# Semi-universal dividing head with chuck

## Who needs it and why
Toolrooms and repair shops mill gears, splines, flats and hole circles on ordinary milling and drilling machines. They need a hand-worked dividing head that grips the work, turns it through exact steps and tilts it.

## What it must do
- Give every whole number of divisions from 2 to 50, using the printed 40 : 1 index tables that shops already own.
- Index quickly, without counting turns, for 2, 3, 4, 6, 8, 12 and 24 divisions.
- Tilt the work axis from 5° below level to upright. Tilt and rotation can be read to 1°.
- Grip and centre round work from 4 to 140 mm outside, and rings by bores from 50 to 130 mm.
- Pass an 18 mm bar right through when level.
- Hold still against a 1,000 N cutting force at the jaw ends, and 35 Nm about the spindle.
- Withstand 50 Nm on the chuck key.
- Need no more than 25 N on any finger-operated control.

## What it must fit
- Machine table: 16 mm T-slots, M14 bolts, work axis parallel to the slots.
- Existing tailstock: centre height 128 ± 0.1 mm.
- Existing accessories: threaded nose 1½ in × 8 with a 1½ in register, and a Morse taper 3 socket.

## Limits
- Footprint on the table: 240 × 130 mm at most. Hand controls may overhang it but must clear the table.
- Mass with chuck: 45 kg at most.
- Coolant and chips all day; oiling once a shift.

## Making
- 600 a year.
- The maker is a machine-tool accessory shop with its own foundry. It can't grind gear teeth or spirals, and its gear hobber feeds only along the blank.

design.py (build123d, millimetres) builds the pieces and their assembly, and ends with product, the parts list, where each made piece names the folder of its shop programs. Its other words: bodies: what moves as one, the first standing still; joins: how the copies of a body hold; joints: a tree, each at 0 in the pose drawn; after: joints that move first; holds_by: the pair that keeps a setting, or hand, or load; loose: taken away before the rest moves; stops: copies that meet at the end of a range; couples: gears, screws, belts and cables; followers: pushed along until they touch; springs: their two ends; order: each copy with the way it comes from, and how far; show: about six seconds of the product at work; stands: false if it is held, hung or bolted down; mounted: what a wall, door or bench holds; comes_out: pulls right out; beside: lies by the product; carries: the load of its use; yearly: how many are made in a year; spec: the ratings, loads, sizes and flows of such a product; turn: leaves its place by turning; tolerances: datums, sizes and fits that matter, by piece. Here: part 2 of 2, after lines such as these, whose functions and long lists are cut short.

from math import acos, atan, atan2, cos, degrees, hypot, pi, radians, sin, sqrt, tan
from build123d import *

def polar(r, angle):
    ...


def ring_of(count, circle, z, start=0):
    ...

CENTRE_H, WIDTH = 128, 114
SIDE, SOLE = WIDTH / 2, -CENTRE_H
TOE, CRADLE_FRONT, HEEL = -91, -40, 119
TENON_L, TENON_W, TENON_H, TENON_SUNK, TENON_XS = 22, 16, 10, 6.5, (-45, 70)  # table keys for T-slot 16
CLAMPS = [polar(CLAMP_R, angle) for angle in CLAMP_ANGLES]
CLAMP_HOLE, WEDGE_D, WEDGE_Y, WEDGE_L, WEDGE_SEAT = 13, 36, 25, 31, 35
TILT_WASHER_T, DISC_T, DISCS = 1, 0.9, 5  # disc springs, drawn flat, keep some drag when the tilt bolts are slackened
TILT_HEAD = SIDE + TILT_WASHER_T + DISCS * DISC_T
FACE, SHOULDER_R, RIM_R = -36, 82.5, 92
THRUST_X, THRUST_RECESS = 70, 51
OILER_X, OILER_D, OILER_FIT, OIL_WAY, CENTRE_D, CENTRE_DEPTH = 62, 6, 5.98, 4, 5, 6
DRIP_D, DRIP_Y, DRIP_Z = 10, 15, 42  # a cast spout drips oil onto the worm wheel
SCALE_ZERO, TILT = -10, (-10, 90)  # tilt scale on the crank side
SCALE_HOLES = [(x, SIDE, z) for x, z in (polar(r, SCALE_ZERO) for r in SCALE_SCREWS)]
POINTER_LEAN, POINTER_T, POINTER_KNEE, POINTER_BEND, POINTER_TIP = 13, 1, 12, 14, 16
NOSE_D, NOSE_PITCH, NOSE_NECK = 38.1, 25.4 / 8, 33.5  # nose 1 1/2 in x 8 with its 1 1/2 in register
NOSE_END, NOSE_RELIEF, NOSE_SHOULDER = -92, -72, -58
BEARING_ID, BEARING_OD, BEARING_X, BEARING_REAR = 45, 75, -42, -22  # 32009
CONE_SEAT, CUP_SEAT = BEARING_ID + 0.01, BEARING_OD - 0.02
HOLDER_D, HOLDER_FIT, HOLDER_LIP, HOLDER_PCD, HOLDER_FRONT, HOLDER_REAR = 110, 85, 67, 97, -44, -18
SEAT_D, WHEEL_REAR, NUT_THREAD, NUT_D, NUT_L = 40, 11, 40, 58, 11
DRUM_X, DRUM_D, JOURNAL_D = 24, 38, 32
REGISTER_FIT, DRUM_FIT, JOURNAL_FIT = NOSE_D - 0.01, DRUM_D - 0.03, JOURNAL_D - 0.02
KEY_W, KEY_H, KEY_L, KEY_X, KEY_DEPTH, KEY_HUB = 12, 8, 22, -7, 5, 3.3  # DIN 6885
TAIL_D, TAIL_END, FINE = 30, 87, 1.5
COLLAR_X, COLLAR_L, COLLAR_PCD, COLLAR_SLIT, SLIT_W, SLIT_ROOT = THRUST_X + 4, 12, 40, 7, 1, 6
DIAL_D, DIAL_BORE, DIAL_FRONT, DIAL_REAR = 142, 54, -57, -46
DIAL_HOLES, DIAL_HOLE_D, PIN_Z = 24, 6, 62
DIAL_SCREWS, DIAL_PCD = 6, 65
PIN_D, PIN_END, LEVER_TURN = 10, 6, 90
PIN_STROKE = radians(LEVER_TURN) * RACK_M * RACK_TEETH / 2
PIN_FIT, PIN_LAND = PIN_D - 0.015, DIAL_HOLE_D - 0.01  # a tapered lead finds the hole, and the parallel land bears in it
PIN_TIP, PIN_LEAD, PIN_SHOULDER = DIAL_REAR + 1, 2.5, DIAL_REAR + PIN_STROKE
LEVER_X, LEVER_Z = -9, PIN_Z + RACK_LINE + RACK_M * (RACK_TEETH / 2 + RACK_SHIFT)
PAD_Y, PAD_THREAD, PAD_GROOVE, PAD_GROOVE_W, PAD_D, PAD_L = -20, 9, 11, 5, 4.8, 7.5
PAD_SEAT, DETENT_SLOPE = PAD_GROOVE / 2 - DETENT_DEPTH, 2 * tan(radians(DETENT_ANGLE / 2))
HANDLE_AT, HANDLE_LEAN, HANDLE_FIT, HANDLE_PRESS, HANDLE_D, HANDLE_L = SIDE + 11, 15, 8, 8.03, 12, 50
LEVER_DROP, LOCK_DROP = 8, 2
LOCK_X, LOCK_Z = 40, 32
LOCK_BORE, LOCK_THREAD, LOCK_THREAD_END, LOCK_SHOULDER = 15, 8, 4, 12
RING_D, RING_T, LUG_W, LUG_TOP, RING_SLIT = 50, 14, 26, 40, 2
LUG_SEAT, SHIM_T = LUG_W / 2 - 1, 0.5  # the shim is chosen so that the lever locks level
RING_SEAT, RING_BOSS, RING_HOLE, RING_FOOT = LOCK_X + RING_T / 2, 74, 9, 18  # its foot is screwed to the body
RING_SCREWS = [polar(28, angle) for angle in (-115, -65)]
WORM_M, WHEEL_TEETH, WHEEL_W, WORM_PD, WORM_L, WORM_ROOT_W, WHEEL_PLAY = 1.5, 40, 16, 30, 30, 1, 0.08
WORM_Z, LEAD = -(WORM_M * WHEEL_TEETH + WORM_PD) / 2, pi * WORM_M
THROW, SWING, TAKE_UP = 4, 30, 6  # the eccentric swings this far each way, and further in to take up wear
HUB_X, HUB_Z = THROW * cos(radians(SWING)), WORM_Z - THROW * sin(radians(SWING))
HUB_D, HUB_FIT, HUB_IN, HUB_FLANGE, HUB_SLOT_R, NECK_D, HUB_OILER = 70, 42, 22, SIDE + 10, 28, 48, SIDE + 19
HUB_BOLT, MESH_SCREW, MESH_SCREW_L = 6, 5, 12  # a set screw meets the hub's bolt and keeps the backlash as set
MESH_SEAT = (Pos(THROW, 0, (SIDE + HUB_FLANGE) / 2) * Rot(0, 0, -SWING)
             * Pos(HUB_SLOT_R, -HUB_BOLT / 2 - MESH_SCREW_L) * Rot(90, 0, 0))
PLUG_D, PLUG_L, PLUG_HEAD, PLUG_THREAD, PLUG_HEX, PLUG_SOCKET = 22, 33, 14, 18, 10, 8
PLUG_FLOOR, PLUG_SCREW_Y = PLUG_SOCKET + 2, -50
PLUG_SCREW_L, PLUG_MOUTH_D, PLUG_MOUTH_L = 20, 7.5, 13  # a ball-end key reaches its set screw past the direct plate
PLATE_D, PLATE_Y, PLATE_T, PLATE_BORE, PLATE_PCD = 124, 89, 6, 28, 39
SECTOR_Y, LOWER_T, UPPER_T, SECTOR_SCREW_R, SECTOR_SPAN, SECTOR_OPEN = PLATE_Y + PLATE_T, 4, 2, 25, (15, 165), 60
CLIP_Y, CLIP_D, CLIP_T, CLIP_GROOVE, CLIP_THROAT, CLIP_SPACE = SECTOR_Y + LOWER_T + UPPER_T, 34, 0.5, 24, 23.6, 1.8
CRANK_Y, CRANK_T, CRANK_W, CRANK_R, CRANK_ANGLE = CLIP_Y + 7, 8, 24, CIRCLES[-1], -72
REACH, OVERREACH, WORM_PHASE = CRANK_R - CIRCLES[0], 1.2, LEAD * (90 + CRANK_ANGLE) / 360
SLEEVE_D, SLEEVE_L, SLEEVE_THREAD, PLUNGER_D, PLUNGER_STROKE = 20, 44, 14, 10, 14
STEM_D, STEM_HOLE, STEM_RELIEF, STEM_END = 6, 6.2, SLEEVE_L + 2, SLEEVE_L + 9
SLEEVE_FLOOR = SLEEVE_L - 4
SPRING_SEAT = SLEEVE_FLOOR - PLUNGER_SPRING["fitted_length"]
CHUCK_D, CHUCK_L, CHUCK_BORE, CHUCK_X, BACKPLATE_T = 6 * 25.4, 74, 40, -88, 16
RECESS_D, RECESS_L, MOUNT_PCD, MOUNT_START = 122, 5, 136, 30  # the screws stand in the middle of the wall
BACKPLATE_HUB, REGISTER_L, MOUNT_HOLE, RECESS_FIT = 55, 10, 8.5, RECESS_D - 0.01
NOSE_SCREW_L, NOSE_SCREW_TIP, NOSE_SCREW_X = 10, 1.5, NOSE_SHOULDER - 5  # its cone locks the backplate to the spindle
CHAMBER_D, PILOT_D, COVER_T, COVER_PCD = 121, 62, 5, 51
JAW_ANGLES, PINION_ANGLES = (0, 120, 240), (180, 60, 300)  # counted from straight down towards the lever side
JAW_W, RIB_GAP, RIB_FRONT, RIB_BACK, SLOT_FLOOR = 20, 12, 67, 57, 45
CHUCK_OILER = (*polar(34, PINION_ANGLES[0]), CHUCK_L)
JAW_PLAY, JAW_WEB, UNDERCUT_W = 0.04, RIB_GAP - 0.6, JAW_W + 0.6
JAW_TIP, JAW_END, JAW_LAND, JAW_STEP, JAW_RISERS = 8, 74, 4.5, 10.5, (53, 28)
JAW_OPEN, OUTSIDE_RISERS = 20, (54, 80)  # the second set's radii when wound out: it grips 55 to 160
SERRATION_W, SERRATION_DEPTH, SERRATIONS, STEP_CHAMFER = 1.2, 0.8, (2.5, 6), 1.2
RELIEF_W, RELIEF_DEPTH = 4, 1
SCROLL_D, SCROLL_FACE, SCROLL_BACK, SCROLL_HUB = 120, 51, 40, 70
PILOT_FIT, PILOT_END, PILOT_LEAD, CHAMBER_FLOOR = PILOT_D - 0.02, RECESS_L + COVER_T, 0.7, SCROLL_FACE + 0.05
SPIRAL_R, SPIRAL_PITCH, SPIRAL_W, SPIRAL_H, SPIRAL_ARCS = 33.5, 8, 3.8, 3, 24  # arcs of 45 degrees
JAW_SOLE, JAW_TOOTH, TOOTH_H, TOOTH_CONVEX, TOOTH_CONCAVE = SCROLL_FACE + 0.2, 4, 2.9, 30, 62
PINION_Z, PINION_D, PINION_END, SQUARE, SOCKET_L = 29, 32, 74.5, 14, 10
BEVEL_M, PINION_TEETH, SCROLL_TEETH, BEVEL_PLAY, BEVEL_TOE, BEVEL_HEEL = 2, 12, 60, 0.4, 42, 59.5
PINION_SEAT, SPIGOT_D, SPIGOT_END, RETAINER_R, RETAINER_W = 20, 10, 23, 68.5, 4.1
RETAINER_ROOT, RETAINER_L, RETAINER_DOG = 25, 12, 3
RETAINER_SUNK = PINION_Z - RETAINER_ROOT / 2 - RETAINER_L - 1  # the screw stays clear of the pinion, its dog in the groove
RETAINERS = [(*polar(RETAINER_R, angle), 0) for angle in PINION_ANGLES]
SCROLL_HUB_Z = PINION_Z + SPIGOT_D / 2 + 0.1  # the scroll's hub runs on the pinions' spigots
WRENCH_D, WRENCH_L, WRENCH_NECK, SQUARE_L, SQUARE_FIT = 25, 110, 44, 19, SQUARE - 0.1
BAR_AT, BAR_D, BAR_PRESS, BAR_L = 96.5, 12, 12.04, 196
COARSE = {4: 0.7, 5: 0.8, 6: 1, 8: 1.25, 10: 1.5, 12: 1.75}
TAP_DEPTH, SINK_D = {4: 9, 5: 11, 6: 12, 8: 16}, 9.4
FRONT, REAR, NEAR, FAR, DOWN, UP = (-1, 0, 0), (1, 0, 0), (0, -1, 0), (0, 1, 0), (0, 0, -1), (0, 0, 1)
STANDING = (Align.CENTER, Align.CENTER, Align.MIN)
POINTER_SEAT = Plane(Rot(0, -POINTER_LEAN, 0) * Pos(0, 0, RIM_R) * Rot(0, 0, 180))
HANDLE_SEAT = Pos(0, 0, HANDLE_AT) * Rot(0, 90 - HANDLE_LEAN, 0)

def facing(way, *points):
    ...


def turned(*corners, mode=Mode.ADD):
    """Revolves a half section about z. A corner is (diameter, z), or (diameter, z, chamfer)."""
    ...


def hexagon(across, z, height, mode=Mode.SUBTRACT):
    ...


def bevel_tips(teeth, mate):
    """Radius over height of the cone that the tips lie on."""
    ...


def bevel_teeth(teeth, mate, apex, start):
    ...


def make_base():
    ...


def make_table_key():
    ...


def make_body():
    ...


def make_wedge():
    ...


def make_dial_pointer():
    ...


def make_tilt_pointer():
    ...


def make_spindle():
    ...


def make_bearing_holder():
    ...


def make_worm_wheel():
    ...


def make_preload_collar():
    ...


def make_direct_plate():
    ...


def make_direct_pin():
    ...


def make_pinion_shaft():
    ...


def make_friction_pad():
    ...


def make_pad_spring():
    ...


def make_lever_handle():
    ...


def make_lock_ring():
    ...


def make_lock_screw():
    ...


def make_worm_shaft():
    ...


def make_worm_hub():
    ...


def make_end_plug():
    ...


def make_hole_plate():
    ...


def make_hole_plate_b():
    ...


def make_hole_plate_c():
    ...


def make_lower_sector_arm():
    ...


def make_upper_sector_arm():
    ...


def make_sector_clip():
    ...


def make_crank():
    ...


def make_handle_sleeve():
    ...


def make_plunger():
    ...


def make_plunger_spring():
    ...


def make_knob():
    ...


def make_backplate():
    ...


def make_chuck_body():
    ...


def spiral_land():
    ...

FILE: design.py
def make_scroll():
    slope, floor = bevel_tips(SCROLL_TEETH, PINION_TEETH), SCROLL_FACE - SPIRAL_H
    with BuildPart() as scroll:
        turned((PILOT_D, SCROLL_HUB_Z, 0.5), (SCROLL_HUB, SCROLL_HUB_Z, 0.5), (SCROLL_HUB, SCROLL_BACK),
               (2 * BEVEL_TOE, SCROLL_BACK), (2 * BEVEL_TOE, PINION_Z + BEVEL_TOE / slope),
               (SCROLL_D, PINION_Z + SCROLL_D / 2 / slope), (SCROLL_D, floor), (PILOT_D, floor))
        extrude(Pos(0, 0, floor) * spiral_land(), SPIRAL_H, UP)
        bevel_teeth(SCROLL_TEETH, PINION_TEETH, PINION_Z, 0)
    return scroll.part


def make_chuck_pinion():
    slope, head = bevel_tips(PINION_TEETH, SCROLL_TEETH), PINION_D - 0.06
    inner, outer = RETAINER_R - RETAINER_W / 2, RETAINER_R + RETAINER_W / 2
    with BuildPart() as pinion:
        turned((0, SPIGOT_END), (SPIGOT_D - 0.06, SPIGOT_END, 0.5), (SPIGOT_D - 0.06, BEVEL_TOE), (2 * slope * BEVEL_TOE, BEVEL_TOE),
               (2 * slope * BEVEL_HEEL, BEVEL_HEEL), (19, BEVEL_HEEL), (19, BEVEL_HEEL + 3), (head, BEVEL_HEEL + 3),
               (head, inner), (RETAINER_ROOT, inner), (RETAINER_ROOT, outer), (head, outer), (head, PINION_END, 1), (0, PINION_END))
        bevel_teeth(PINION_TEETH, SCROLL_TEETH, 0, 0)
        with Locations((0, 0, PINION_END)):
            Box(SQUARE, SQUARE, 2 * SOCKET_L, mode=Mode.SUBTRACT)
            CounterSinkHole(SQUARE / 2, SQUARE / 2 + 1.5, SOCKET_L + 1.5, 90)
    return pinion.part


def flank_centres(number):
    """Centres of each tooth's outer and inner flank; each jaw's lie a third of the pitch further out."""
    middles = [SPIRAL_R + SPIRAL_PITCH * ((number - 1) / 3 + k - 2.5) for k in range(7)]
    aside = SPIRAL_PITCH / 2 / pi
    return [((x + JAW_TOOTH / 2 - TOOTH_CONVEX, aside), (x - JAW_TOOTH / 2 - TOOTH_CONCAVE, aside)) for x in middles]


def jaw_teeth(number):  # crescents that fit every turn of the spiral
    with BuildSketch() as teeth:
        for outer, inner in flank_centres(number):
            with BuildSketch():
                with Locations(outer):
                    Circle(TOOTH_CONVEX)
                with Locations(inner):
                    Circle(TOOTH_CONCAVE, mode=Mode.SUBTRACT)
                Polygon(*jaw_outline(), align=None, mode=Mode.INTERSECT)
    return teeth.sketch


def jaw_outline(stock=0):
    """With stock, it is the outline before the sides and the gripping face are ground."""
    half, tip, land = (JAW_W - JAW_PLAY) / 2 + stock, JAW_TIP - stock, JAW_LAND / 2 - stock * tan(radians(60))
    cheek = tip + (half - land) * tan(radians(30))
    return [(tip, -land), (cheek, -half), (JAW_END, -half), (JAW_END, half), (cheek, half), (tip, land)]


def jaw_steps(way):
    """The x of the steps' centre, and (radius, tread) of each. They face outward (1) or inward (-1)."""
    centre, risers = (0, JAW_RISERS) if way > 0 else (-JAW_OPEN, OUTSIDE_RISERS)
    return centre, [(riser, CHUCK_L + k * JAW_STEP) for k, riser in enumerate(risers, 1)]


def grip_notches(way):
    return [CHUCK_L + 6 * k for k in range(1, 5 if way > 0 else 2)]


def jaw(number, way):
    centre, steps = jaw_steps(way)
    teeth = [corner for z in SERRATIONS for corner in
             ((0, z), (-SERRATION_DEPTH, z), (-SERRATION_DEPTH, z + SERRATION_W), (0, z + SERRATION_W))]
    step = [(50, 0), (RELIEF_W, 0), (RELIEF_W, -RELIEF_DEPTH), (0, -RELIEF_DEPTH), *teeth, (0, JAW_STEP - STEP_CHAMFER),
            (-STEP_CHAMFER, JAW_STEP), (-STEP_CHAMFER, 3 * JAW_STEP), (50, 3 * JAW_STEP)]
    with BuildPart() as piece:
        with BuildSketch(Plane.XY.offset(JAW_SOLE)):
            Polygon(*jaw_outline(), align=None)
        extrude(amount=CHUCK_L + 3 * JAW_STEP - JAW_SOLE)
        for riser, tread in steps:  # serrated steps, relieved at the root
            cut = turned(*[(2 * (riser + way * r), tread + z) for r, z in step], mode=Mode.PRIVATE)
            add(Pos(centre, 0) * cut, mode=Mode.SUBTRACT)
        chamfer(piece.faces().sort_by(Axis.X)[-1].edges().sort_by(Axis.Z)[-1], STEP_CHAMFER)
        with Locations(*[(JAW_TIP, 0, z) for z in grip_notches(way)]):
            Box(2 * SERRATION_DEPTH, JAW_W, SERRATION_W, align=STANDING, mode=Mode.SUBTRACT)
        with Locations(*[(0, side * JAW_W / 2, (RIB_FRONT + RIB_BACK) / 2) for side in (-1, 1)]):
            Box(CHUCK_D, JAW_W - JAW_WEB, RIB_FRONT - RIB_BACK + JAW_PLAY, mode=Mode.SUBTRACT)
        extrude(Pos(0, 0, JAW_SOLE) * jaw_teeth(number), TOOTH_H, DOWN)
    return piece.part


def make_jaw_1():
    return jaw(1, 1)


def make_jaw_2():
    return jaw(2, 1)


def make_jaw_3():
    return jaw(3, 1)


def make_outside_jaw_1():
    return jaw(1, -1)


def make_outside_jaw_2():
    return jaw(2, -1)


def make_outside_jaw_3():
    return jaw(3, -1)


def make_chuck_cover():
    with BuildPart() as cover:
        turned((CHUCK_BORE, 0), (CHAMBER_D - 0.6, 0), (CHAMBER_D - 0.6, COVER_T), (CHUCK_BORE, COVER_T))
        with facing(DOWN, *ring_of(3, COVER_PCD, 0)):
            CounterSinkHole(2.25, SINK_D / 2, counter_sink_angle=90)
    return cover.part


def make_chuck_key():
    with BuildPart() as key:
        turned((0, 0), (19, 0, 1.5), (19, 20), (20, 21), (20, WRENCH_NECK - 5), (22, WRENCH_NECK - 4),
               (22, WRENCH_NECK), (WRENCH_D, WRENCH_NECK, 0.7), (WRENCH_D, WRENCH_L, 1), (0, WRENCH_L))
        with PolarLocations(SQUARE_FIT, 4):
            Box(SQUARE_FIT, WRENCH_D, SQUARE_L, align=STANDING, mode=Mode.SUBTRACT)
        with facing(REAR, (0, 0, BAR_AT)):
            Hole(BAR_D / 2)
    return key.part


def make_key_bar():
    half, fit = BAR_L / 2, WRENCH_D / 2 + 0.5
    with BuildPart() as bar:  # only its middle is a press fit
        turned((0, 0), (BAR_PRESS, 0), (BAR_PRESS, fit), (BAR_D - 0.1, fit + 1),
               (BAR_D - 0.1, half, 1.5), (0, half))
        mirror(about=Plane.XY)
    return bar.part


# Bought parts, by their outside sizes

def shank(d, length):
    turned((0, 0), (d, 0), (d, -length, 0.5), (0, -length))


def make_hex_bolt(d, length):
    across, head = {6: (10, 4), 8: (13, 5.3), 12: (18, 7.5)}[d]
    with BuildPart() as bolt:
        turned((0, 0), (1.16 * across, 0), (1.16 * across, 0.87 * head), (0.97 * across, head), (0, head))
        hexagon(across, 0, head, Mode.INTERSECT)
        shank(d, length)
    return bolt.part


def make_cap_screw(d, length):
    with BuildPart() as screw:
        turned((0, 0), (1.5 * d + 1, 0), (1.5 * d + 1, d, d / 10), (0, d))
        hexagon(min(d - 1, 6), d, -0.55 * d)
        shank(d, length)
    return screw.part


def make_button_screw(length):
    with BuildPart() as screw:
        turned((0, 0), (7.6, 0), (7.6, 0.3), (6.9, 0.9), (3.1, 2.2), (0, 2.2))
        hexagon(2.5, 2.2, -1.5)
        shank(4, length)
    return screw.part


def make_countersunk_screw():
    with BuildPart() as screw:
        turned((0, 0), (8.96, 0), (4, -2.48), (0, -2.48))
        shank(4, 12)
        hexagon(2.5, 0, -1.8)
    return screw.part


def make_set_screw(length, dog=0, d=6):
    with BuildPart() as screw:
        shank(d, length - dog)
        shank(d - 2, length)
        hexagon(d / 2, 0, -2.5)
    return screw.part


def make_nose_screw():
    with BuildPart() as screw:
        turned((0, 0), (6, 0), (6, (6 - NOSE_SCREW_TIP) / 2 - NOSE_SCREW_L),
               (NOSE_SCREW_TIP, -NOSE_SCREW_L), (0, -NOSE_SCREW_L))
        hexagon(3, 0, -2.5)
    return screw.part


def make_washer(bore, outside, thickness):
    with BuildPart() as washer:
        turned((bore, 0), (outside, 0), (outside, thickness), (bore, thickness))
    return washer.part


def make_crank_nut():
    with BuildPart() as nut:
        turned((10, 0), (18.6, 0, 1.2), (18.6, 8.4, 1.2), (10, 8.4))
        hexagon(16, 0, 8.4, Mode.INTERSECT)
    return nut.part


def make_wheel_nut():
    with BuildPart() as nut:
        turned((NUT_THREAD, 0), (NUT_D, 0, 1), (NUT_D, NUT_L, 1), (NUT_THREAD, NUT_L))
        with PolarLocations(NUT_D / 2, 4):
            Box(4, 5, 2 * NUT_L, mode=Mode.SUBTRACT)
    return nut.part


def make_wheel_key():
    with BuildPart() as key:
        with BuildSketch(Plane.YZ):
            SlotOverall(KEY_L, KEY_W, rotation=90)
        extrude(amount=KEY_H)
    return key.part


def make_bearing_cone():
    with BuildPart() as cone:
        turned((BEARING_ID, 0, 1), (58, 0), (72, 2), (71.5, 4.5), (64, 18.5), (54, 20), (BEARING_ID, 20, 1))
    return cone.part


def make_bearing_cup():
    with BuildPart() as cup:
        turned((71.5, 4.5), (BEARING_OD, 4.5), (BEARING_OD, 20, 1), (64, 20), (64, 18.5))
    return cup.part


def make_oiler():
    with BuildPart() as oiler:
        turned((0, -6), (OILER_D, -6, 0.4), (OILER_D, 0, 0.3), (3, 0), (3, -1), (0, -1))
        with Locations((0, 0, -1.6)):
            Sphere(1.4)
    return oiler.part


if __name__ == "__main__":
    head = Pos(0, 0, CENTRE_H + TENON_H / 2)
    to_rear, to_front, to_near, to_far = Rot(0, 90, 0), Rot(0, -90, 0), Rot(90, 0, 0), Rot(-90, 0, 0)
    flip = Rot(180, 0, 0)
    spindle = head * to_rear
    lever = head * Pos(LEVER_X, 0, LEVER_Z) * to_near
    pad = head * Pos(LEVER_X - PAD_SEAT, PAD_Y, LEVER_Z) * to_front
    lock = head * Pos(LOCK_X, 0, LOCK_Z) * to_near
    worm = head * Pos(0, 0, WORM_Z) * to_far
    hub = worm * Rot(0, 0, SWING)
    hub_bolt = head * Pos(HUB_X + HUB_SLOT_R, HUB_FLANGE, HUB_Z) * to_far
    sector = worm * Rot(0, 0, CRANK_ANGLE) * Pos(0, 0, SECTOR_Y)
    crank = worm * Rot(0, 0, CRANK_ANGLE) * Pos(0, 0, CRANK_Y)
    handle = crank * Pos(CRANK_R, 0)
    chuck = spindle * Pos(0, 0, CHUCK_X) * flip
    pinions = [chuck * Pos(0, 0, PINION_Z) * Rot(0, 0, a) * to_rear * Rot(0, 0, -45) for a in PINION_ANGLES]
    key = pinions[0] * Pos(0, 0, PINION_END - SOCKET_L)
    spare_jaws = [Pos(HEEL, 75 + 25 * k, TOOTH_H - JAW_SOLE) for k in range(3)]
    spare_plates = [Pos(190, 205, k * PLATE_T) for k in range(2)]
    table_key, wedge, lever_handle, pinion = make_table_key(), make_wedge(), make_lever_handle(), make_chuck_pinion()

    assembly = Compound(children=[
        head * make_base(),  # Base-1
        *[head * Pos(x, 0, SOLE + TENON_H / 2) * flip * table_key for x in TENON_XS],  # Table key
        *[head * Pos(x, 0, SOLE - TENON_H / 2 + TENON_SUNK) * flip * make_cap_screw(6, 12) for x in TENON_XS],  # Table key screw
        *[head * Pos(x, WEDGE_Y, z) * to_far * Rot(0, 0, -degrees(atan2(z, x))) * wedge for x, z in CLAMPS],  # Wedge
        *[head * Pos(x, -SIDE, z) * to_near * make_washer(12.1, 26, TILT_WASHER_T) for x, z in CLAMPS],  # Tilt washer
        *[head * Pos(x, -SIDE - TILT_WASHER_T - k * DISC_T, z) * to_near * make_washer(12.2, 25, DISC_T)
          for x, z in CLAMPS for k in range(DISCS)],  # Disc spring
        *[head * Pos(x, -TILT_HEAD, z) * to_near * make_hex_bolt(12, 110) for x, z in CLAMPS],  # Tilt bolt
        head * Pos(0, SIDE, 0) * to_far * Rot(0, 0, -SCALE_ZERO) * make_tilt_pointer(),  # Tilt pointer-1
        *[head * Pos(x, y + POINTER_T, z) * to_far * make_button_screw(8) for x, y, z in SCALE_HOLES],  # Tilt pointer screw
        head * make_body(),  # Body-1
        head * POINTER_SEAT.location * make_dial_pointer(),  # Dial pointer-1
        head * POINTER_SEAT.offset(POINTER_T).location * make_button_screw(8),  # Dial pointer screw-1
        head * Pos(OILER_X, -SIDE, 0) * to_near * make_oiler(),  # Oiler-1
        spindle * make_spindle(),  # Spindle-1
        spindle * make_bearing_holder(),  # Bearing holder-1
        *[spindle * Pos(p) * flip * make_cap_screw(5, 12) for p in ring_of(3, HOLDER_PCD, HOLDER_FRONT + 5)],  # Holder screw
        spindle * Pos(0, 0, BEARING_X) * make_bearing_cone(),  # Bearing cone-1
        spindle * Pos(0, 0, BEARING_X) * make_bearing_cup(),  # Bearing cup-1
        spindle * Pos(SEAT_D / 2 - KEY_DEPTH, 0, KEY_X) * make_wheel_key(),  # Wheel key-1
        spindle * make_worm_wheel(),  # Worm wheel-1
        spindle * Pos(0, 0, WHEEL_REAR) * make_wheel_nut(),  # Wheel nut-1
        spindle * Pos(0, 0, THRUST_X) * make_washer(30.2, 47, 1),  # Thrust race-1
        spindle * Pos(0, 0, THRUST_X + 1) * make_washer(30.1, 47, 3),  # Thrust bearing-1
        spindle * Pos(0, 0, COLLAR_X) * make_preload_collar(),  # Preload collar-1
        spindle * Pos(COLLAR_PCD / 2, 0, COLLAR_X + COLLAR_L) * make_button_screw(10),  # Collar screw-1
        spindle * make_direct_plate(),  # Direct plate-1
        *[spindle * Pos(p) * flip * make_cap_screw(4, 12)
          for p in ring_of(DIAL_SCREWS, DIAL_PCD, DIAL_FRONT)],  # Direct plate screw
        head * Pos(0, 0, PIN_Z) * to_rear * Rot(0, 0, 180) * make_direct_pin(),  # Direct pin-1
        lever * make_pinion_shaft(),  # Pinion shaft-1
        lever * Rot(0, 0, -LEVER_DROP) * HANDLE_SEAT * lever_handle,  # Lever handle-1
        pad * make_friction_pad(),  # Friction pad-1
        pad * Pos(0, 0, PAD_L) * make_pad_spring(),  # Pad spring-1
        head * Pos(FACE, PAD_Y, LEVER_Z) * to_front * make_set_screw(6),  # Pad screw-1
        head * Pos(LOCK_X, 0, 0) * Plane.YZ.location * make_lock_ring(),  # Lock ring-1
        *[head * Pos(RING_SEAT - RING_T, y, z) * to_front * make_cap_screw(8, 25) for y, z in RING_SCREWS],  # Lock ring screw
        lock * Pos(0, 0, LUG_SEAT) * make_washer(8.1, 14, SHIM_T),  # Lock shim-1
        lock * make_lock_screw(),  # Lock screw-1
        lock * Rot(0, 0, -LOCK_DROP) * HANDLE_SEAT * lever_handle,  # Lever handle-2
        worm * Rot(0, 0, CRANK_ANGLE) * make_worm_shaft(),  # Worm shaft-1
        worm * Pos(0, 0, -SIDE) * make_end_plug(),  # End plug-1
        head * Pos(-PLUG_D / 2 - PLUG_SCREW_L, PLUG_SCREW_Y, WORM_Z) * to_front * make_set_screw(PLUG_SCREW_L),  # Plug screw-1
        hub * make_worm_hub(),  # Worm hub-1
        hub * Pos(0, -NECK_D / 2, HUB_OILER) * to_near * make_oiler(),  # Oiler-2
        head * Pos(0, SIDE, DRIP_Z) * to_far * make_oiler(),  # Oiler-3
        worm * Pos(0, 0, PLUG_FLOOR - SIDE) * flip * make_oiler(),  # Oiler-4
        chuck * Pos(CHUCK_OILER) * make_oiler(),  # Oiler-5
        hub * MESH_SEAT * make_set_screw(MESH_SCREW_L, d=MESH_SCREW),  # Mesh screw-1
        hub_bolt * make_washer(6.4, 12, 1.6),  # Hub washer-1
        hub_bolt * Pos(0, 0, 1.6) * make_hex_bolt(HUB_BOLT, 20),  # Hub bolt-1
        hub * Pos(0, 0, PLATE_Y) * make_hole_plate(),  # Hole plate-1
        *[hub * Pos(p) * make_countersunk_screw() for p in ring_of(3, PLATE_PCD, SECTOR_Y - 0.22)],  # Hole plate screw
        sector * make_lower_sector_arm(),  # Lower sector arm-1
        sector * Pos(0, 0, LOWER_T) * Rot(0, 0, SECTOR_OPEN) * make_upper_sector_arm(),  # Upper sector arm-1
        sector * Pos(-SECTOR_SCREW_R, 0, LOWER_T + UPPER_T + 0.8) * make_button_screw(6),  # Sector screw-1
        sector * Pos(-SECTOR_SCREW_R, 0, LOWER_T + UPPER_T) * make_washer(4.3, 9, 0.8),  # Sector washer-1
        hub * Pos(0, 0, CLIP_Y) * make_sector_clip(),  # Sector clip-1
        crank * make_crank(),  # Crank-1
        crank * Pos(0, 0, CRANK_T) * make_washer(10.5, 20, 2),  # Crank washer-1
        crank * Pos(0, 0, CRANK_T + 2) * make_crank_nut(),  # Crank nut-1
        handle * make_handle_sleeve(),  # Handle sleeve-1
        handle * make_plunger(),  # Plunger-1
        handle * Pos(0, 0, SPRING_SEAT) * make_plunger_spring(),  # Plunger spring-1
        handle * Pos(0, 0, SLEEVE_L) * make_knob(),  # Knob-1
        chuck * make_backplate(),  # Backplate-1
        spindle * Pos(0, -BACKPLATE_HUB / 2, NOSE_SCREW_X) * to_near * make_nose_screw(),  # Nose screw-1
        *[chuck * Pos(p) * flip * make_cap_screw(8, 30) for p in ring_of(3, MOUNT_PCD, -BACKPLATE_T, MOUNT_START)],  # Chuck bolt
        chuck * make_chuck_body(),  # Chuck body-1
        chuck * make_scroll(),  # Scroll-1
        *[place * pinion for place in pinions],  # Chuck pinion
        *[chuck * Pos(x, y, RETAINER_SUNK) * flip * make_set_screw(RETAINER_L, RETAINER_DOG)
          for x, y, _ in RETAINERS],  # Pinion screw
        chuck * Pos(0, 0, RECESS_L) * make_chuck_cover(),  # Chuck cover-1
        *[chuck * Pos(p) * flip * make_countersunk_screw() for p in ring_of(3, COVER_PCD, RECESS_L + 0.22)],  # Cover screw
        chuck * make_jaw_1(),  # Jaw 1-1
        chuck * Rot(0, 0, JAW_ANGLES[1]) * make_jaw_2(),  # Jaw 2-1
        chuck * Rot(0, 0, JAW_ANGLES[2]) * make_jaw_3(),  # Jaw 3-1
        key * make_chuck_key(),  # Chuck key-1
        key * Pos(0, 0, BAR_AT) * to_rear * make_key_bar(),  # Key bar-1
        spare_jaws[0] * make_outside_jaw_1(),  # Outside jaw 1-1
        spare_jaws[1] * make_outside_jaw_2(),  # Outside jaw 2-1
        spare_jaws[2] * make_outside_jaw_3(),  # Outside jaw 3-1
        spare_plates[0] * make_hole_plate_b(),  # Hole plate B-1
        spare_plates[1] * make_hole_plate_c(),  # Hole plate C-1
    ])


def at(x, y, z):
    return [x, y, z + CENTRE_H + TENON_H / 2]


def copies(name, count):
    return [f"{name}-{k + 1}" for k in range(count)]


def put(names, way, travel):
    return {"put": [names] if isinstance(names, str) else names, "from": way, "travel": travel}


def thread(male, d, pitch, start, end):
    return {"male": male, "d": d, "pitch": pitch, "from": [0, 0, start], "to": [0, 0, end]}


def held(*fits):
    """Round faces that are held closer than usual, each as (diameter, z, band)."""
    return {"general": "ISO 2768-mK", "features": [{"at": [d / 2, 0, z], "size": band} for d, z, band in fits]}


def handle_way(drop):
    return Plane(Rot(90, 0, -drop) * HANDLE_SEAT).z_dir


def outward(angle):
    """A radial way on the chuck."""
    return [0, -sin(radians(angle)), -cos(radians(angle))]


IRON, C45, CASE, FREE = "cast iron", "steel C45", "case-hardening steel 16MnCr5", "free-cutting steel 11SMnPb30"
ALLOY, BRIGHT, BLACK = "alloy steel 42CrMo4", "steel", "blackened steel"
MADE = {
    "Base": (IRON, BRIGHT), "Body": (IRON, BRIGHT), "Table key": (C45, BLACK), "Wedge": ("brass C360", "brass"),
    "Dial pointer": ("brass C260", "brass"), "Tilt pointer": ("brass C260", "brass"),
    "Spindle": (ALLOY, BRIGHT), "Bearing holder": (IRON, BRIGHT),
    "Worm wheel": (ALLOY, BRIGHT), "Preload collar": (C45, BLACK), "Direct plate": (C45, BRIGHT),
    "Direct pin": (CASE, BRIGHT), "Pinion shaft": (ALLOY, BLACK), "Lever handle": (FREE, BLACK),
    "Friction pad": ("brass C360", "brass"), "Pad spring": ("spring steel", BRIGHT), "Lock ring": (C45, BRIGHT),
    "Lock screw": (C45, BLACK), "Worm shaft": (ALLOY, BRIGHT), "Worm hub": (IRON, BRIGHT), "End plug": (C45, BLACK),
    "Hole plate": (C45, BRIGHT), "Lower sector arm": ("mild steel S235", "zinc steel"),
    "Upper sector arm": ("steel DC01", "zinc steel"), "Sector clip": ("spring steel", BLACK), "Crank": (C45, BLACK),
    "Handle sleeve": (FREE, BLACK), "Plunger": (ALLOY, BRIGHT),
    "Plunger spring": ("spring steel", BRIGHT), "Knob": (FREE, BLACK), "Backplate": (IRON, BRIGHT),
    "Chuck body": (IRON, BRIGHT), "Scroll": (ALLOY, BRIGHT), "Chuck pinion": (CASE, BRIGHT),
    "Chuck cover": ("mild steel S235", BLACK), "Jaw 1": (CASE, BRIGHT), "Jaw 2": (CASE, BRIGHT),
    "Jaw 3": (CASE, BRIGHT), "Chuck key": (ALLOY, BLACK), "Key bar": (ALLOY, BLACK),
    "Hole plate B": (C45, BRIGHT), "Hole plate C": (C45, BRIGHT),
    "Outside jaw 1": (CASE, BRIGHT), "Outside jaw 2": (CASE, BRIGHT), "Outside jaw 3": (CASE, BRIGHT),
}
BOUGHT = {
    "Table key screw": "ISO4762 M6x12", "Tilt washer": "hardened thrust washer AS 1226", "Tilt bolt": "ISO4017 M12x110",
    "Disc spring": "disc spring DIN 2093 B 25", "Nose screw": "cone-point set screw ISO 4027 M6x10 with locking patch",
    "Tilt pointer screw": "ISO7380 M4x8", "Dial pointer screw": "ISO7380 M4x8", "Oiler": "press-in ball oiler 6 x 6",
    "Holder screw": "ISO4762 M5x12", "Bearing cone": "tapered roller bearing 32009",
    "Bearing cup": "tapered roller bearing 32009", "Wheel key": "parallel key DIN 6885 A 12x8x22",
    "Wheel nut": "locknut KMK 8 M40x1.5 with locking insert", "Thrust race": "needle thrust bearing AXK 3047 with washers",
    "Thrust bearing": "needle thrust bearing AXK 3047 with washers", "Collar screw": "ISO7380 M4x10",
    "Direct plate screw": "ISO4762 M4x12", "Pad screw": "set screw ISO 4026 M6x6 with locking patch",
    "Lock ring screw": "ISO4762 M8x25", "Lock shim": "shim washer DIN 988 8x14x0.5",
    "Mesh screw": "set screw ISO 4026 M5x12 with locking patch",
    "Plug screw": "ISO4026 M6x20", "Hub washer": "ISO7089 M6", "Hub bolt": "ISO4017 M6x20",
    "Hole plate screw": "ISO10642 M4x12", "Sector screw": "ISO7380 M4x6", "Sector washer": "ISO7089 M4",
    "Crank washer": "ISO7089 M10", "Crank nut": "ISO4032 M10", "Chuck bolt": "ISO4762 M8x30",
    "Pinion screw": "dog-point set screw ISO 4028 M6x12 with locking patch", "Cover screw": "ISO10642 M4x12",
}
MORE = {
    "Tilt bolt": {"finish": BLACK}, "Pad screw": {"threads": [thread(True, 6, 1, 0, -6)]},
    "Disc spring": {"material": "spring steel"},
    "Nose screw": {"threads": [thread(True, 6, 1, 0, (6 - NOSE_SCREW_TIP) / 2 - NOSE_SCREW_L)]},
    "Dial pointer screw": {"finish": "brass"}, "Oiler": {"finish": "brass", "material": "brass"},
    "Sector clip": {"flexible": True}, "Mesh screw": {"threads": [thread(True, MESH_SCREW, 0.8, 0, -MESH_SCREW_L)]},
    "Wheel nut": {"threads": [thread(False, NUT_THREAD, FINE, 0, NUT_L)]},
    "Pinion screw": {"threads": [thread(True, 6, 1, 0, RETAINER_DOG - RETAINER_L)]},
    "Spindle": {"threads": [thread(True, NOSE_D, NOSE_PITCH, NOSE_END, NOSE_RELIEF),
                            thread(True, NUT_THREAD, FINE, WHEEL_REAR, DRUM_X),
                            thread(True, TAIL_D, FINE, COLLAR_X - 1, TAIL_END)]},
    "Backplate": {"threads": [thread(False, NOSE_D, NOSE_PITCH, -20, RECESS_L - 0.5)]},
    "Preload collar": {"threads": [thread(False, TAIL_D, FINE, 0, COLLAR_L)]},
    "Lock screw": {"threads": [thread(True, LOCK_THREAD, COARSE[LOCK_THREAD], -LUG_W / 2, LOCK_THREAD_END)]},
    "Lock ring": {"threads": [{"male": False, "d": LOCK_THREAD, "pitch": COARSE[LOCK_THREAD],
                               "from": [RING_SLIT / 2, LOCK_Z, 0], "to": [LUG_W / 2, LOCK_Z, 0]}]},
    "End plug": {"threads": [thread(True, PLUG_THREAD, FINE, PLUG_HEAD + 3, PLUG_L)]},
    "Body": {"threads": [{"male": False, "d": PLUG_THREAD, "pitch": FINE,
                          "from": [0, PLUG_HEAD + 2 - SIDE, WORM_Z], "to": [0, PLUG_L - 2 - SIDE, WORM_Z]}]},
    "Handle sleeve": {"threads": [thread(True, SLEEVE_THREAD, 1, 0, CRANK_T - 2)]},
    "Crank": {"threads": [{"male": False, "d": SLEEVE_THREAD, "pitch": 1,
                           "from": [CRANK_R, 0, 0], "to": [CRANK_R, 0, CRANK_T]}]},
    "Plunger": {"threads": [thread(True, 5, 0.8, STEM_RELIEF, STEM_END)]},
    "Knob": {"threads": [thread(False, 5, 0.8, 0, TAP_DEPTH[5])]},
}
PIECES = {name: {"folder": name.lower().replace(" ", "_"), "material": material, "finish": finish}
          for name, (material, finish) in MADE.items()} | {
    name: {"bought": size, "material": "steel", "finish": BLACK if "screw" in name else BRIGHT}
    for name, size in BOUGHT.items()}

HANDLE_X, HANDLE_Z = polar(CRANK_R, -CRANK_ANGLE)
HANDLE_Z += WORM_Z
JAW_TRAVEL = [JAW_LAND / 2 * tan(radians(30)) - JAW_TIP, JAW_OPEN]
KEY_RATIO = SPIRAL_PITCH / 360 * PINION_TEETH / SCROLL_TEETH  # mm of jaw for a degree of key
PINION_AT = at(CHUCK_X - PINION_Z, 0, 0)
PULLED, SLACK, BOLT_OUT = {"plunger": PLUNGER_STROKE}, {"tilt bolt 1": 90, "tilt bolt 2": 90}, 18 * 360
CHANGE_PARTS = ["Hole plate B-1", "Hole plate C-1", *[f"Outside jaw {k}-1" for k in (1, 2, 3)]]

product = {
    "name": "Semi-universal dividing head with three-jaw chuck",
    "yearly": 600,
    "pieces": {name: piece | MORE.get(name, {}) for name, piece in PIECES.items()},
    "bodies": {
        "base": ["Base-1"],
        "head": ["Body-1", "Dial pointer-1", "Dial pointer screw-1", "Oiler-1", "Bearing holder-1", "Bearing cup-1",
                 *copies("Holder screw", 3), "Thrust race-1", "Pad spring-1", "Pad screw-1",
                 "Lock ring-1", *copies("Lock ring screw", 2), "Lock shim-1",
                 "End plug-1", "Plug screw-1", "Oiler-3", "Oiler-4", "Hub washer-1", "Hub bolt-1"],
        "spindle": ["Spindle-1", "Bearing cone-1", "Wheel key-1", "Worm wheel-1", "Wheel nut-1", "Thrust bearing-1",
                    "Preload collar-1", "Collar screw-1", "Direct plate-1", *copies("Direct plate screw", DIAL_SCREWS),
                    "Backplate-1", "Nose screw-1", *copies("Chuck bolt", 3), "Chuck body-1", *copies("Pinion screw", 3),
                    "Chuck cover-1", *copies("Cover screw", 3), "Oiler-5"],
        **{f"wedge {k}": [f"Wedge-{k}"] for k in (1, 2)},
        **{f"tilt bolt {k}": [f"Tilt bolt-{k}"] for k in (1, 2)},
        "direct pin": ["Direct pin-1"],
        "pad": ["Friction pad-1"],
        "pin lever": ["Pinion shaft-1", "Lever handle-1"],
        "lock lever": ["Lock screw-1", "Lever handle-2"],
        "hub": ["Worm hub-1", "Oiler-2", "Mesh screw-1", "Hole plate-1", *copies("Hole plate screw", 3), "Sector clip-1"],
        "worm": ["Worm shaft-1", "Crank washer-1", "Crank nut-1"],
        "crank": ["Crank-1", "Handle sleeve-1", "Plunger spring-1"],
        "plunger": ["Plunger-1", "Knob-1"],
        "sector": ["Lower sector arm-1", "Sector screw-1", "Sector washer-1"],
        "sector arm": ["Upper sector arm-1"],
        "scroll": ["Scroll-1"],
        **{f"pinion {k}": [f"Chuck pinion-{k}"] for k in (1, 2, 3)},
        **{f"jaw {k}": [f"Jaw {k}-1"] for k in (1, 2, 3)},
        "key": ["Chuck key-1", "Key bar-1"],
    },
    "joins": [
        ["Oiler-1", "Body-1", "press"], ["Oiler-2", "Worm hub-1", "press"], ["Oiler-3", "Body-1", "press"],
        ["Oiler-4", "End plug-1", "press"], ["Oiler-5", "Chuck body-1", "press"],
        ["Bearing cup-1", "Bearing holder-1", "press"], ["Bearing cone-1", "Spindle-1", "press"],
        ["Lever handle-1", "Pinion shaft-1", "press"], ["Lever handle-2", "Lock screw-1", "press"],
        ["Key bar-1", "Chuck key-1", "press"], ["Sector clip-1", "Worm hub-1", "snap"],
    ],
    "joints": [
        # The tilt has no end stops: its range is that of the scale
        {"name": "tilt", "type": "hinge", "on": "base", "moves": "head", "at": at(0, 0, 0), "axis": FAR,
         "range": TILT, "after": SLACK, "holds_by": ["Wedge-1", "Body-1"]},
        *[{"name": f"tilt bolt {k}", "type": "screw", "on": f"wedge {k}", "moves": f"tilt bolt {k}", "at": at(x, -SIDE, z),
           "axis": NEAR, "pitch": 1.75, "range": [0, BOLT_OUT], "comes_out": True} for k, (x, z) in enumerate(CLAMPS, 1)],
        *[{"name": f"wedge {k}", "type": "slide", "on": "base", "moves": f"wedge {k}", "at": at(x, WEDGE_Y, z),
           "axis": FAR, "range": [0, WEDGE_L], "after": {f"tilt bolt {k}": BOLT_OUT}, "comes_out": True}
          for k, (x, z) in enumerate(CLAMPS, 1)],
        {"name": "spindle", "type": "hinge", "on": "head", "moves": "spindle", "at": at(0, 0, 0), "axis": FRONT,
         "holds_by": ["Lock ring-1", "Spindle-1"]},
        {"name": "lock", "type": "screw", "on": "head", "moves": "lock lever", "at": at(LOCK_X, 0, LOCK_Z),
         "axis": NEAR, "pitch": COARSE[LOCK_THREAD], "range": [0, 60]},
        {"name": "pin lever", "type": "hinge", "on": "head", "moves": "pin lever", "at": at(LEVER_X, 0, LEVER_Z),
         "axis": FAR, "range": [0, LEVER_TURN], "holds_by": ["Friction pad-1", "Pinion shaft-1"]},
        {"name": "pad", "type": "slide", "on": "head", "moves": "pad", "at": at(LEVER_X, PAD_Y, LEVER_Z),
         "axis": FRONT, "range": [0, 2]},  # its free room; between the detents the shaft lifts it 0.8
        {"name": "direct pin", "type": "slide", "on": "head", "moves": "direct pin", "at": at(FACE, 0, PIN_Z),
         "axis": FRONT, "range": [0, PIN_STROKE]},
        {"name": "eccentric", "type": "hinge", "on": "head", "moves": "hub", "at": at(HUB_X, SIDE, HUB_Z),
         "axis": NEAR, "range": [0, 2 * SWING], "holds_by": ["Hub washer-1", "Worm hub-1"]},
        {"name": "crank", "type": "hinge", "on": "hub", "moves": "worm", "at": at(0, SIDE, WORM_Z), "axis": FAR,
         "after": PULLED | {"lock": 60}},
        {"name": "reach", "type": "slide", "on": "worm", "moves": "crank", "at": at(0, CRANK_Y, WORM_Z),
         "axis": [-cos(radians(CRANK_ANGLE)), 0, sin(radians(CRANK_ANGLE))], "range": [-OVERREACH, REACH + OVERREACH],
         "after": PULLED, "holds_by": ["Crank washer-1", "Crank-1"]},
        {"name": "plunger", "type": "slide", "on": "crank", "moves": "plunger",
         "at": at(HANDLE_X, CRANK_Y, HANDLE_Z), "axis": FAR, "range": [0, PLUNGER_STROKE]},
        {"name": "sector", "type": "hinge", "on": "hub", "moves": "sector", "at": at(0, SECTOR_Y, WORM_Z),
         "axis": FAR, "after": PULLED, "holds_by": ["Hole plate-1", "Lower sector arm-1"]},
        {"name": "sector span", "type": "hinge", "on": "sector", "moves": "sector arm", "at": at(0, CLIP_Y, WORM_Z),
         "axis": FAR, "range": [span - SECTOR_OPEN for span in SECTOR_SPAN],
         "holds_by": ["Sector washer-1", "Upper sector arm-1"]},
        {"name": "scroll", "type": "hinge", "on": "spindle", "moves": "scroll", "at": PINION_AT, "axis": REAR},
        # The range is for gripping; with no stop at its end, further turns wind the jaws out
        {"name": "pinion 1", "type": "hinge", "on": "spindle", "moves": "pinion 1", "at": PINION_AT, "axis": UP,
         "range": [travel / KEY_RATIO for travel in JAW_TRAVEL]},
        *[{"name": f"pinion {k}", "type": "hinge", "on": "spindle", "moves": f"pinion {k}", "at": PINION_AT,
           "axis": outward(PINION_ANGLES[k - 1])} for k in (2, 3)],
        *[{"name": f"jaw {k}", "type": "slide", "on": "spindle", "moves": f"jaw {k}", "at": at(CHUCK_X - RIB_BACK, 0, 0),
           "axis": outward(JAW_ANGLES[k - 1]), "range": [JAW_TRAVEL[0], JAW_END - JAW_TIP], "comes_out": True}
          for k in (1, 2, 3)],
        {"name": "key", "type": "slide", "on": "pinion 1", "moves": "key", "at": PINION_AT, "axis": UP,
         "range": [0, 30], "loose": True},  # it fits any pinion, and is laid aside before indexing
    ],
    "stops": [
        *[{"joint": f"wedge {k}", "at": 0, "between": [f"Wedge-{k}", "Body-1"]} for k in (1, 2)],
        {"joint": "lock", "at": 0, "between": ["Lock screw-1", "Lock shim-1"]},
        {"joint": "direct pin", "at": 0, "between": ["Direct pin-1", "Body-1"]},
        {"joint": "direct pin", "at": PIN_STROKE, "between": ["Direct pin-1", "Direct plate-1"]},
        {"joint": "plunger", "at": 0, "between": ["Knob-1", "Handle sleeve-1"]},
        {"joint": "plunger", "at": PLUNGER_STROKE, "between": ["Plunger-1", "Handle sleeve-1"]},
        {"joint": "eccentric", "at": 0, "between": ["Mesh screw-1", "Hub bolt-1"]},
        {"joint": "eccentric", "at": 2 * SWING, "between": ["Worm hub-1", "Hub bolt-1"]},
        *[{"joint": "reach", "at": end, "between": ["Crank-1", "Worm shaft-1"]} for end in (-OVERREACH, REACH + OVERREACH)],
    ],
    "couples": [
        # With the eccentric swung out, the worm is clear and the spindle turns by hand
        {"follows": "spindle", "drive": "crank", "ratio": 1 / WHEEL_TEETH, "between": ["Worm wheel-1", "Worm shaft-1"]},
        {"follows": "direct pin", "drive": "pin lever", "ratio": PIN_STROKE / LEVER_TURN,
         "between": ["Direct pin-1", "Pinion shaft-1"]},
        {"follows": "scroll", "drive": "pinion 1", "ratio": PINION_TEETH / SCROLL_TEETH,
         "between": ["Scroll-1", "Chuck pinion-1"]},
        *[{"follows": f"pinion {k}", "drive": "scroll", "ratio": SCROLL_TEETH / PINION_TEETH,
           "between": [f"Chuck pinion-{k}", "Scroll-1"]} for k in (2, 3)],
        *[{"follows": f"jaw {k}", "drive": "scroll", "ratio": SPIRAL_PITCH / 360,
           "between": [f"Jaw {k}-1", "Scroll-1"]} for k in (1, 2, 3)],
    ],
    "followers": [{"joint": "pad", "between": ["Friction pad-1", "Pinion shaft-1"], "toward": -1}],
    "springs": [{"copy": "Plunger spring-1", "from": ["plunger", at(HANDLE_X, CRANK_Y + SPRING_SEAT, HANDLE_Z)],
                 "to": ["crank", at(HANDLE_X, CRANK_Y + SLEEVE_FLOOR, HANDLE_Z)]},
                {"copy": "Pad spring-1", "from": ["head", at(FACE + 6, PAD_Y, LEVER_Z)],
                 "to": ["pad", at(LEVER_X - PAD_SEAT - PAD_L, PAD_Y, LEVER_Z)]}],
    "order": [
        {"put": ["Base-1"]},
        put(copies("Table key", 2), DOWN, 20), put(copies("Table key screw", 2), DOWN, 20),
        {"put": ["Body-1"], "turn": {"at": at(0, 0, 0), "axis": NEAR, "angle": 118}, "from": NEAR, "travel": 130},
        put(copies("Wedge", 2), FAR, 30), put(copies("Tilt washer", 2), NEAR, 10),
        *[put([f"Disc spring-{k}", f"Disc spring-{k + DISCS}"], NEAR, 15) for k in range(1, DISCS + 1)],
        put(copies("Tilt bolt", 2), NEAR, 120),
        put("Tilt pointer-1", FAR, 10), put(copies("Tilt pointer screw", 2), FAR, 15), put("Oiler-1", NEAR, 10),

        put("Oiler-3", FAR, 10),
        {"group": "plug", "steps": [{"put": ["End plug-1"]}, put("Oiler-4", NEAR, 20)]}, put("@plug", NEAR, 35),
        # A stepped mandrel in the rear journal centres the lock ring while its screws are tightened
        put("Lock ring-1", FRONT, 100), put(copies("Lock ring screw", 2), FRONT, 100),
        {"group": "lock lever", "steps": [
            {"put": ["Lock screw-1"]}, put("Lever handle-2", handle_way(LOCK_DROP), 15), put("Lock shim-1", FAR, 30)]},
        {"group": "pin lever", "steps": [
            {"put": ["Pinion shaft-1"]}, put("Lever handle-1", handle_way(LEVER_DROP), 15)]},
        # The bearing comes apart: each ring is pressed to its own seat, so no force passes through the rollers
        {"group": "holder", "steps": [{"put": ["Bearing holder-1"]}, put("Bearing cup-1", FRONT, 35)]},
        {"group": "spindle", "steps": [
            {"put": ["Spindle-1"]}, put("Bearing cone-1", REAR, 140), put("@holder", REAR, 140),
            put("Wheel key-1", DOWN, 50), put("Worm wheel-1", REAR, 120), put("Wheel nut-1", REAR, 90)]},
        put("@spindle", FRONT, 190), put(copies("Holder screw", 3), FRONT, 20),
        put(["Thrust race-1", "Thrust bearing-1"], REAR, 60), put("Preload collar-1", REAR, 60),
        put("Collar screw-1", REAR, 50), put("@lock lever", NEAR, 80),  # screwed in
        put("Direct pin-1", FRONT, 60), put("@pin lever", NEAR, 70),
        put("Friction pad-1", FRONT, 30), put("Pad spring-1", FRONT, 30), put("Pad screw-1", FRONT, 15),
        {"group": "worm", "steps": [
            {"put": ["Worm hub-1"]}, put("Oiler-2", [sin(radians(SWING)), 0, cos(radians(SWING))], 20),
            put("Mesh screw-1", UP, 20), put("Worm shaft-1", NEAR, 110)]},
        put("@worm", FAR, 100) | {"turn": {"at": at(HUB_X, 0, HUB_Z), "axis": NEAR, "angle": 2 * SWING}},
        put("Hub washer-1", FAR, 40), put("Hub bolt-1", FAR, 40), put("Plug screw-1", FRONT, 30),
        put("Hole plate-1", FAR, 50), put(copies("Hole plate screw", 3), FAR, 20),
        put("Lower sector arm-1", FAR, 40), put("Upper sector arm-1", FAR, 40),
        put("Sector clip-1", [-cos(radians(SWING)), 0, sin(radians(SWING))], 40),
        put("Sector washer-1", FAR, 10), put("Sector screw-1", FAR, 15),
        {"group": "crank", "steps": [
            {"put": ["Crank-1"]}, put("Handle sleeve-1", FAR, 15), put("Plunger spring-1", NEAR, 50),
            put("Plunger-1", NEAR, 60), put("Knob-1", FAR, 15)]},
        put("@crank", FAR, 45), put("Crank washer-1", FAR, 20), put("Crank nut-1", FAR, 20),
        put("Direct plate-1", FRONT, 60), put(copies("Direct plate screw", DIAL_SCREWS), FRONT, 20),
        put("Dial pointer-1", POINTER_SEAT.z_dir, 10), put("Dial pointer screw-1", POINTER_SEAT.z_dir, 15),
        {"group": "chuck", "steps": [
            {"put": ["Chuck body-1"]}, put("Oiler-5", FRONT, 10),
            *[put(f"Jaw {k}-1", outward(JAW_ANGLES[k - 1]), 75) for k in (1, 2, 3)],
            put("Scroll-1", REAR, 60),
            *[put(f"Chuck pinion-{k}", outward(PINION_ANGLES[k - 1]), 60) for k in (1, 2, 3)],
            put(copies("Pinion screw", 3), REAR, 20), put("Chuck cover-1", REAR, 15),
            put(copies("Cover screw", 3), REAR, 20), put("Backplate-1", REAR, 10),
            put(copies("Chuck bolt", 3), REAR, 35)]},
        put("@chuck", FRONT, 45),  # screwed onto the nose
        put("Nose screw-1", NEAR, 70),
        {"group": "key", "steps": [{"put": ["Chuck key-1"]}, put("Key bar-1", [1, -1, 0], 120)]},
        put("@key", UP, 20), *[put(name, UP, 20) for name in CHANGE_PARTS],
    ],
    "show": [
        {"move": {"pinion 1": 1440}, "seconds": 1.5}, {"move": {"key": 30}, "seconds": 0.4},
        {"move": PULLED | {"lock": 60}, "seconds": 0.4}, {"move": {"crank": 1800}, "seconds": 2},
        {"move": {"plunger": 0, "lock": 0, "pin lever": LEVER_TURN} | SLACK, "seconds": 0.5},
        {"move": {"tilt": 60}, "seconds": 1.4},
    ],
    "stands": False,
    "mounted": ["Base-1"],
    "beside": CHANGE_PARTS,
    "carries": [{"on": ["Chuck body-1"], "newtons": 1000}],
    "tolerances": {
        "Chuck body": held((RECESS_D, RECESS_L / 2, "H6"), (PILOT_FIT, SCROLL_BACK, "h6")),
        "Scroll": held((PILOT_D, SCROLL_BACK, "H6")),
        "Backplate": held((RECESS_FIT, RECESS_L / 2, "h6"), (NOSE_D, CHUCK_X - NOSE_SHOULDER + REGISTER_L / 2, "H6")),
        "Spindle": held((CONE_SEAT, BEARING_REAR - 8, "js5"), (REGISTER_FIT, NOSE_SHOULDER - 4, "h5"),
                        (DRUM_FIT, LOCK_X, "h6"), (JOURNAL_FIT, OILER_X, "h5")),
        "Lock ring": held((DRUM_D, 0, "H7")),
        "Direct pin": held((PIN_LAND, PIN_SHOULDER - 3, "h5"), (PIN_FIT, PIN_SHOULDER + 5, "h5")),
        "Bearing holder": held((CUP_SEAT, BEARING_REAR - 8, "JS6")),
        "Lever handle": held((HANDLE_PRESS, 5, [0, 0.01])),
        "Key bar": held((BAR_PRESS, 5, "js6")),
        "Body": {"features": [{"at": [OILER_X, 0, JOURNAL_D / 2], "size": "H6"},
                              {"at": [OILER_FIT / 2, SIDE - 3, DRIP_Z], "size": "H6"},
                              {"at": [OILER_X, 3 - SIDE, OILER_FIT / 2], "size": "H6"}]},
        "Worm hub": {"features": [{"at": [OILER_FIT / 2, 3 - NECK_D / 2, HUB_OILER], "size": "H6"}]},
    },
    "spec": {
        "mates": [["Spindle-1", "MT3 socket"], ["Spindle-1", "threaded nose 1 1/2 in x 8"], ["Table key-1", "table key 16 wide"]],
        "work": [{"drive": "crank", "by": "hand", "out": "spindle", "travel": 360 / WHEEL_TEETH},
                 {"drive": "pin lever", "by": "finger", "out": "direct pin", "travel": PIN_STROKE}],
        "loads": [{"joint": "crank", "newtons": 50}, {"joint": "spindle", "newton_metres": 40},
                  {"joint": "pinion 1", "newton_metres": 60}],
        "grams": 37500,
    },
}
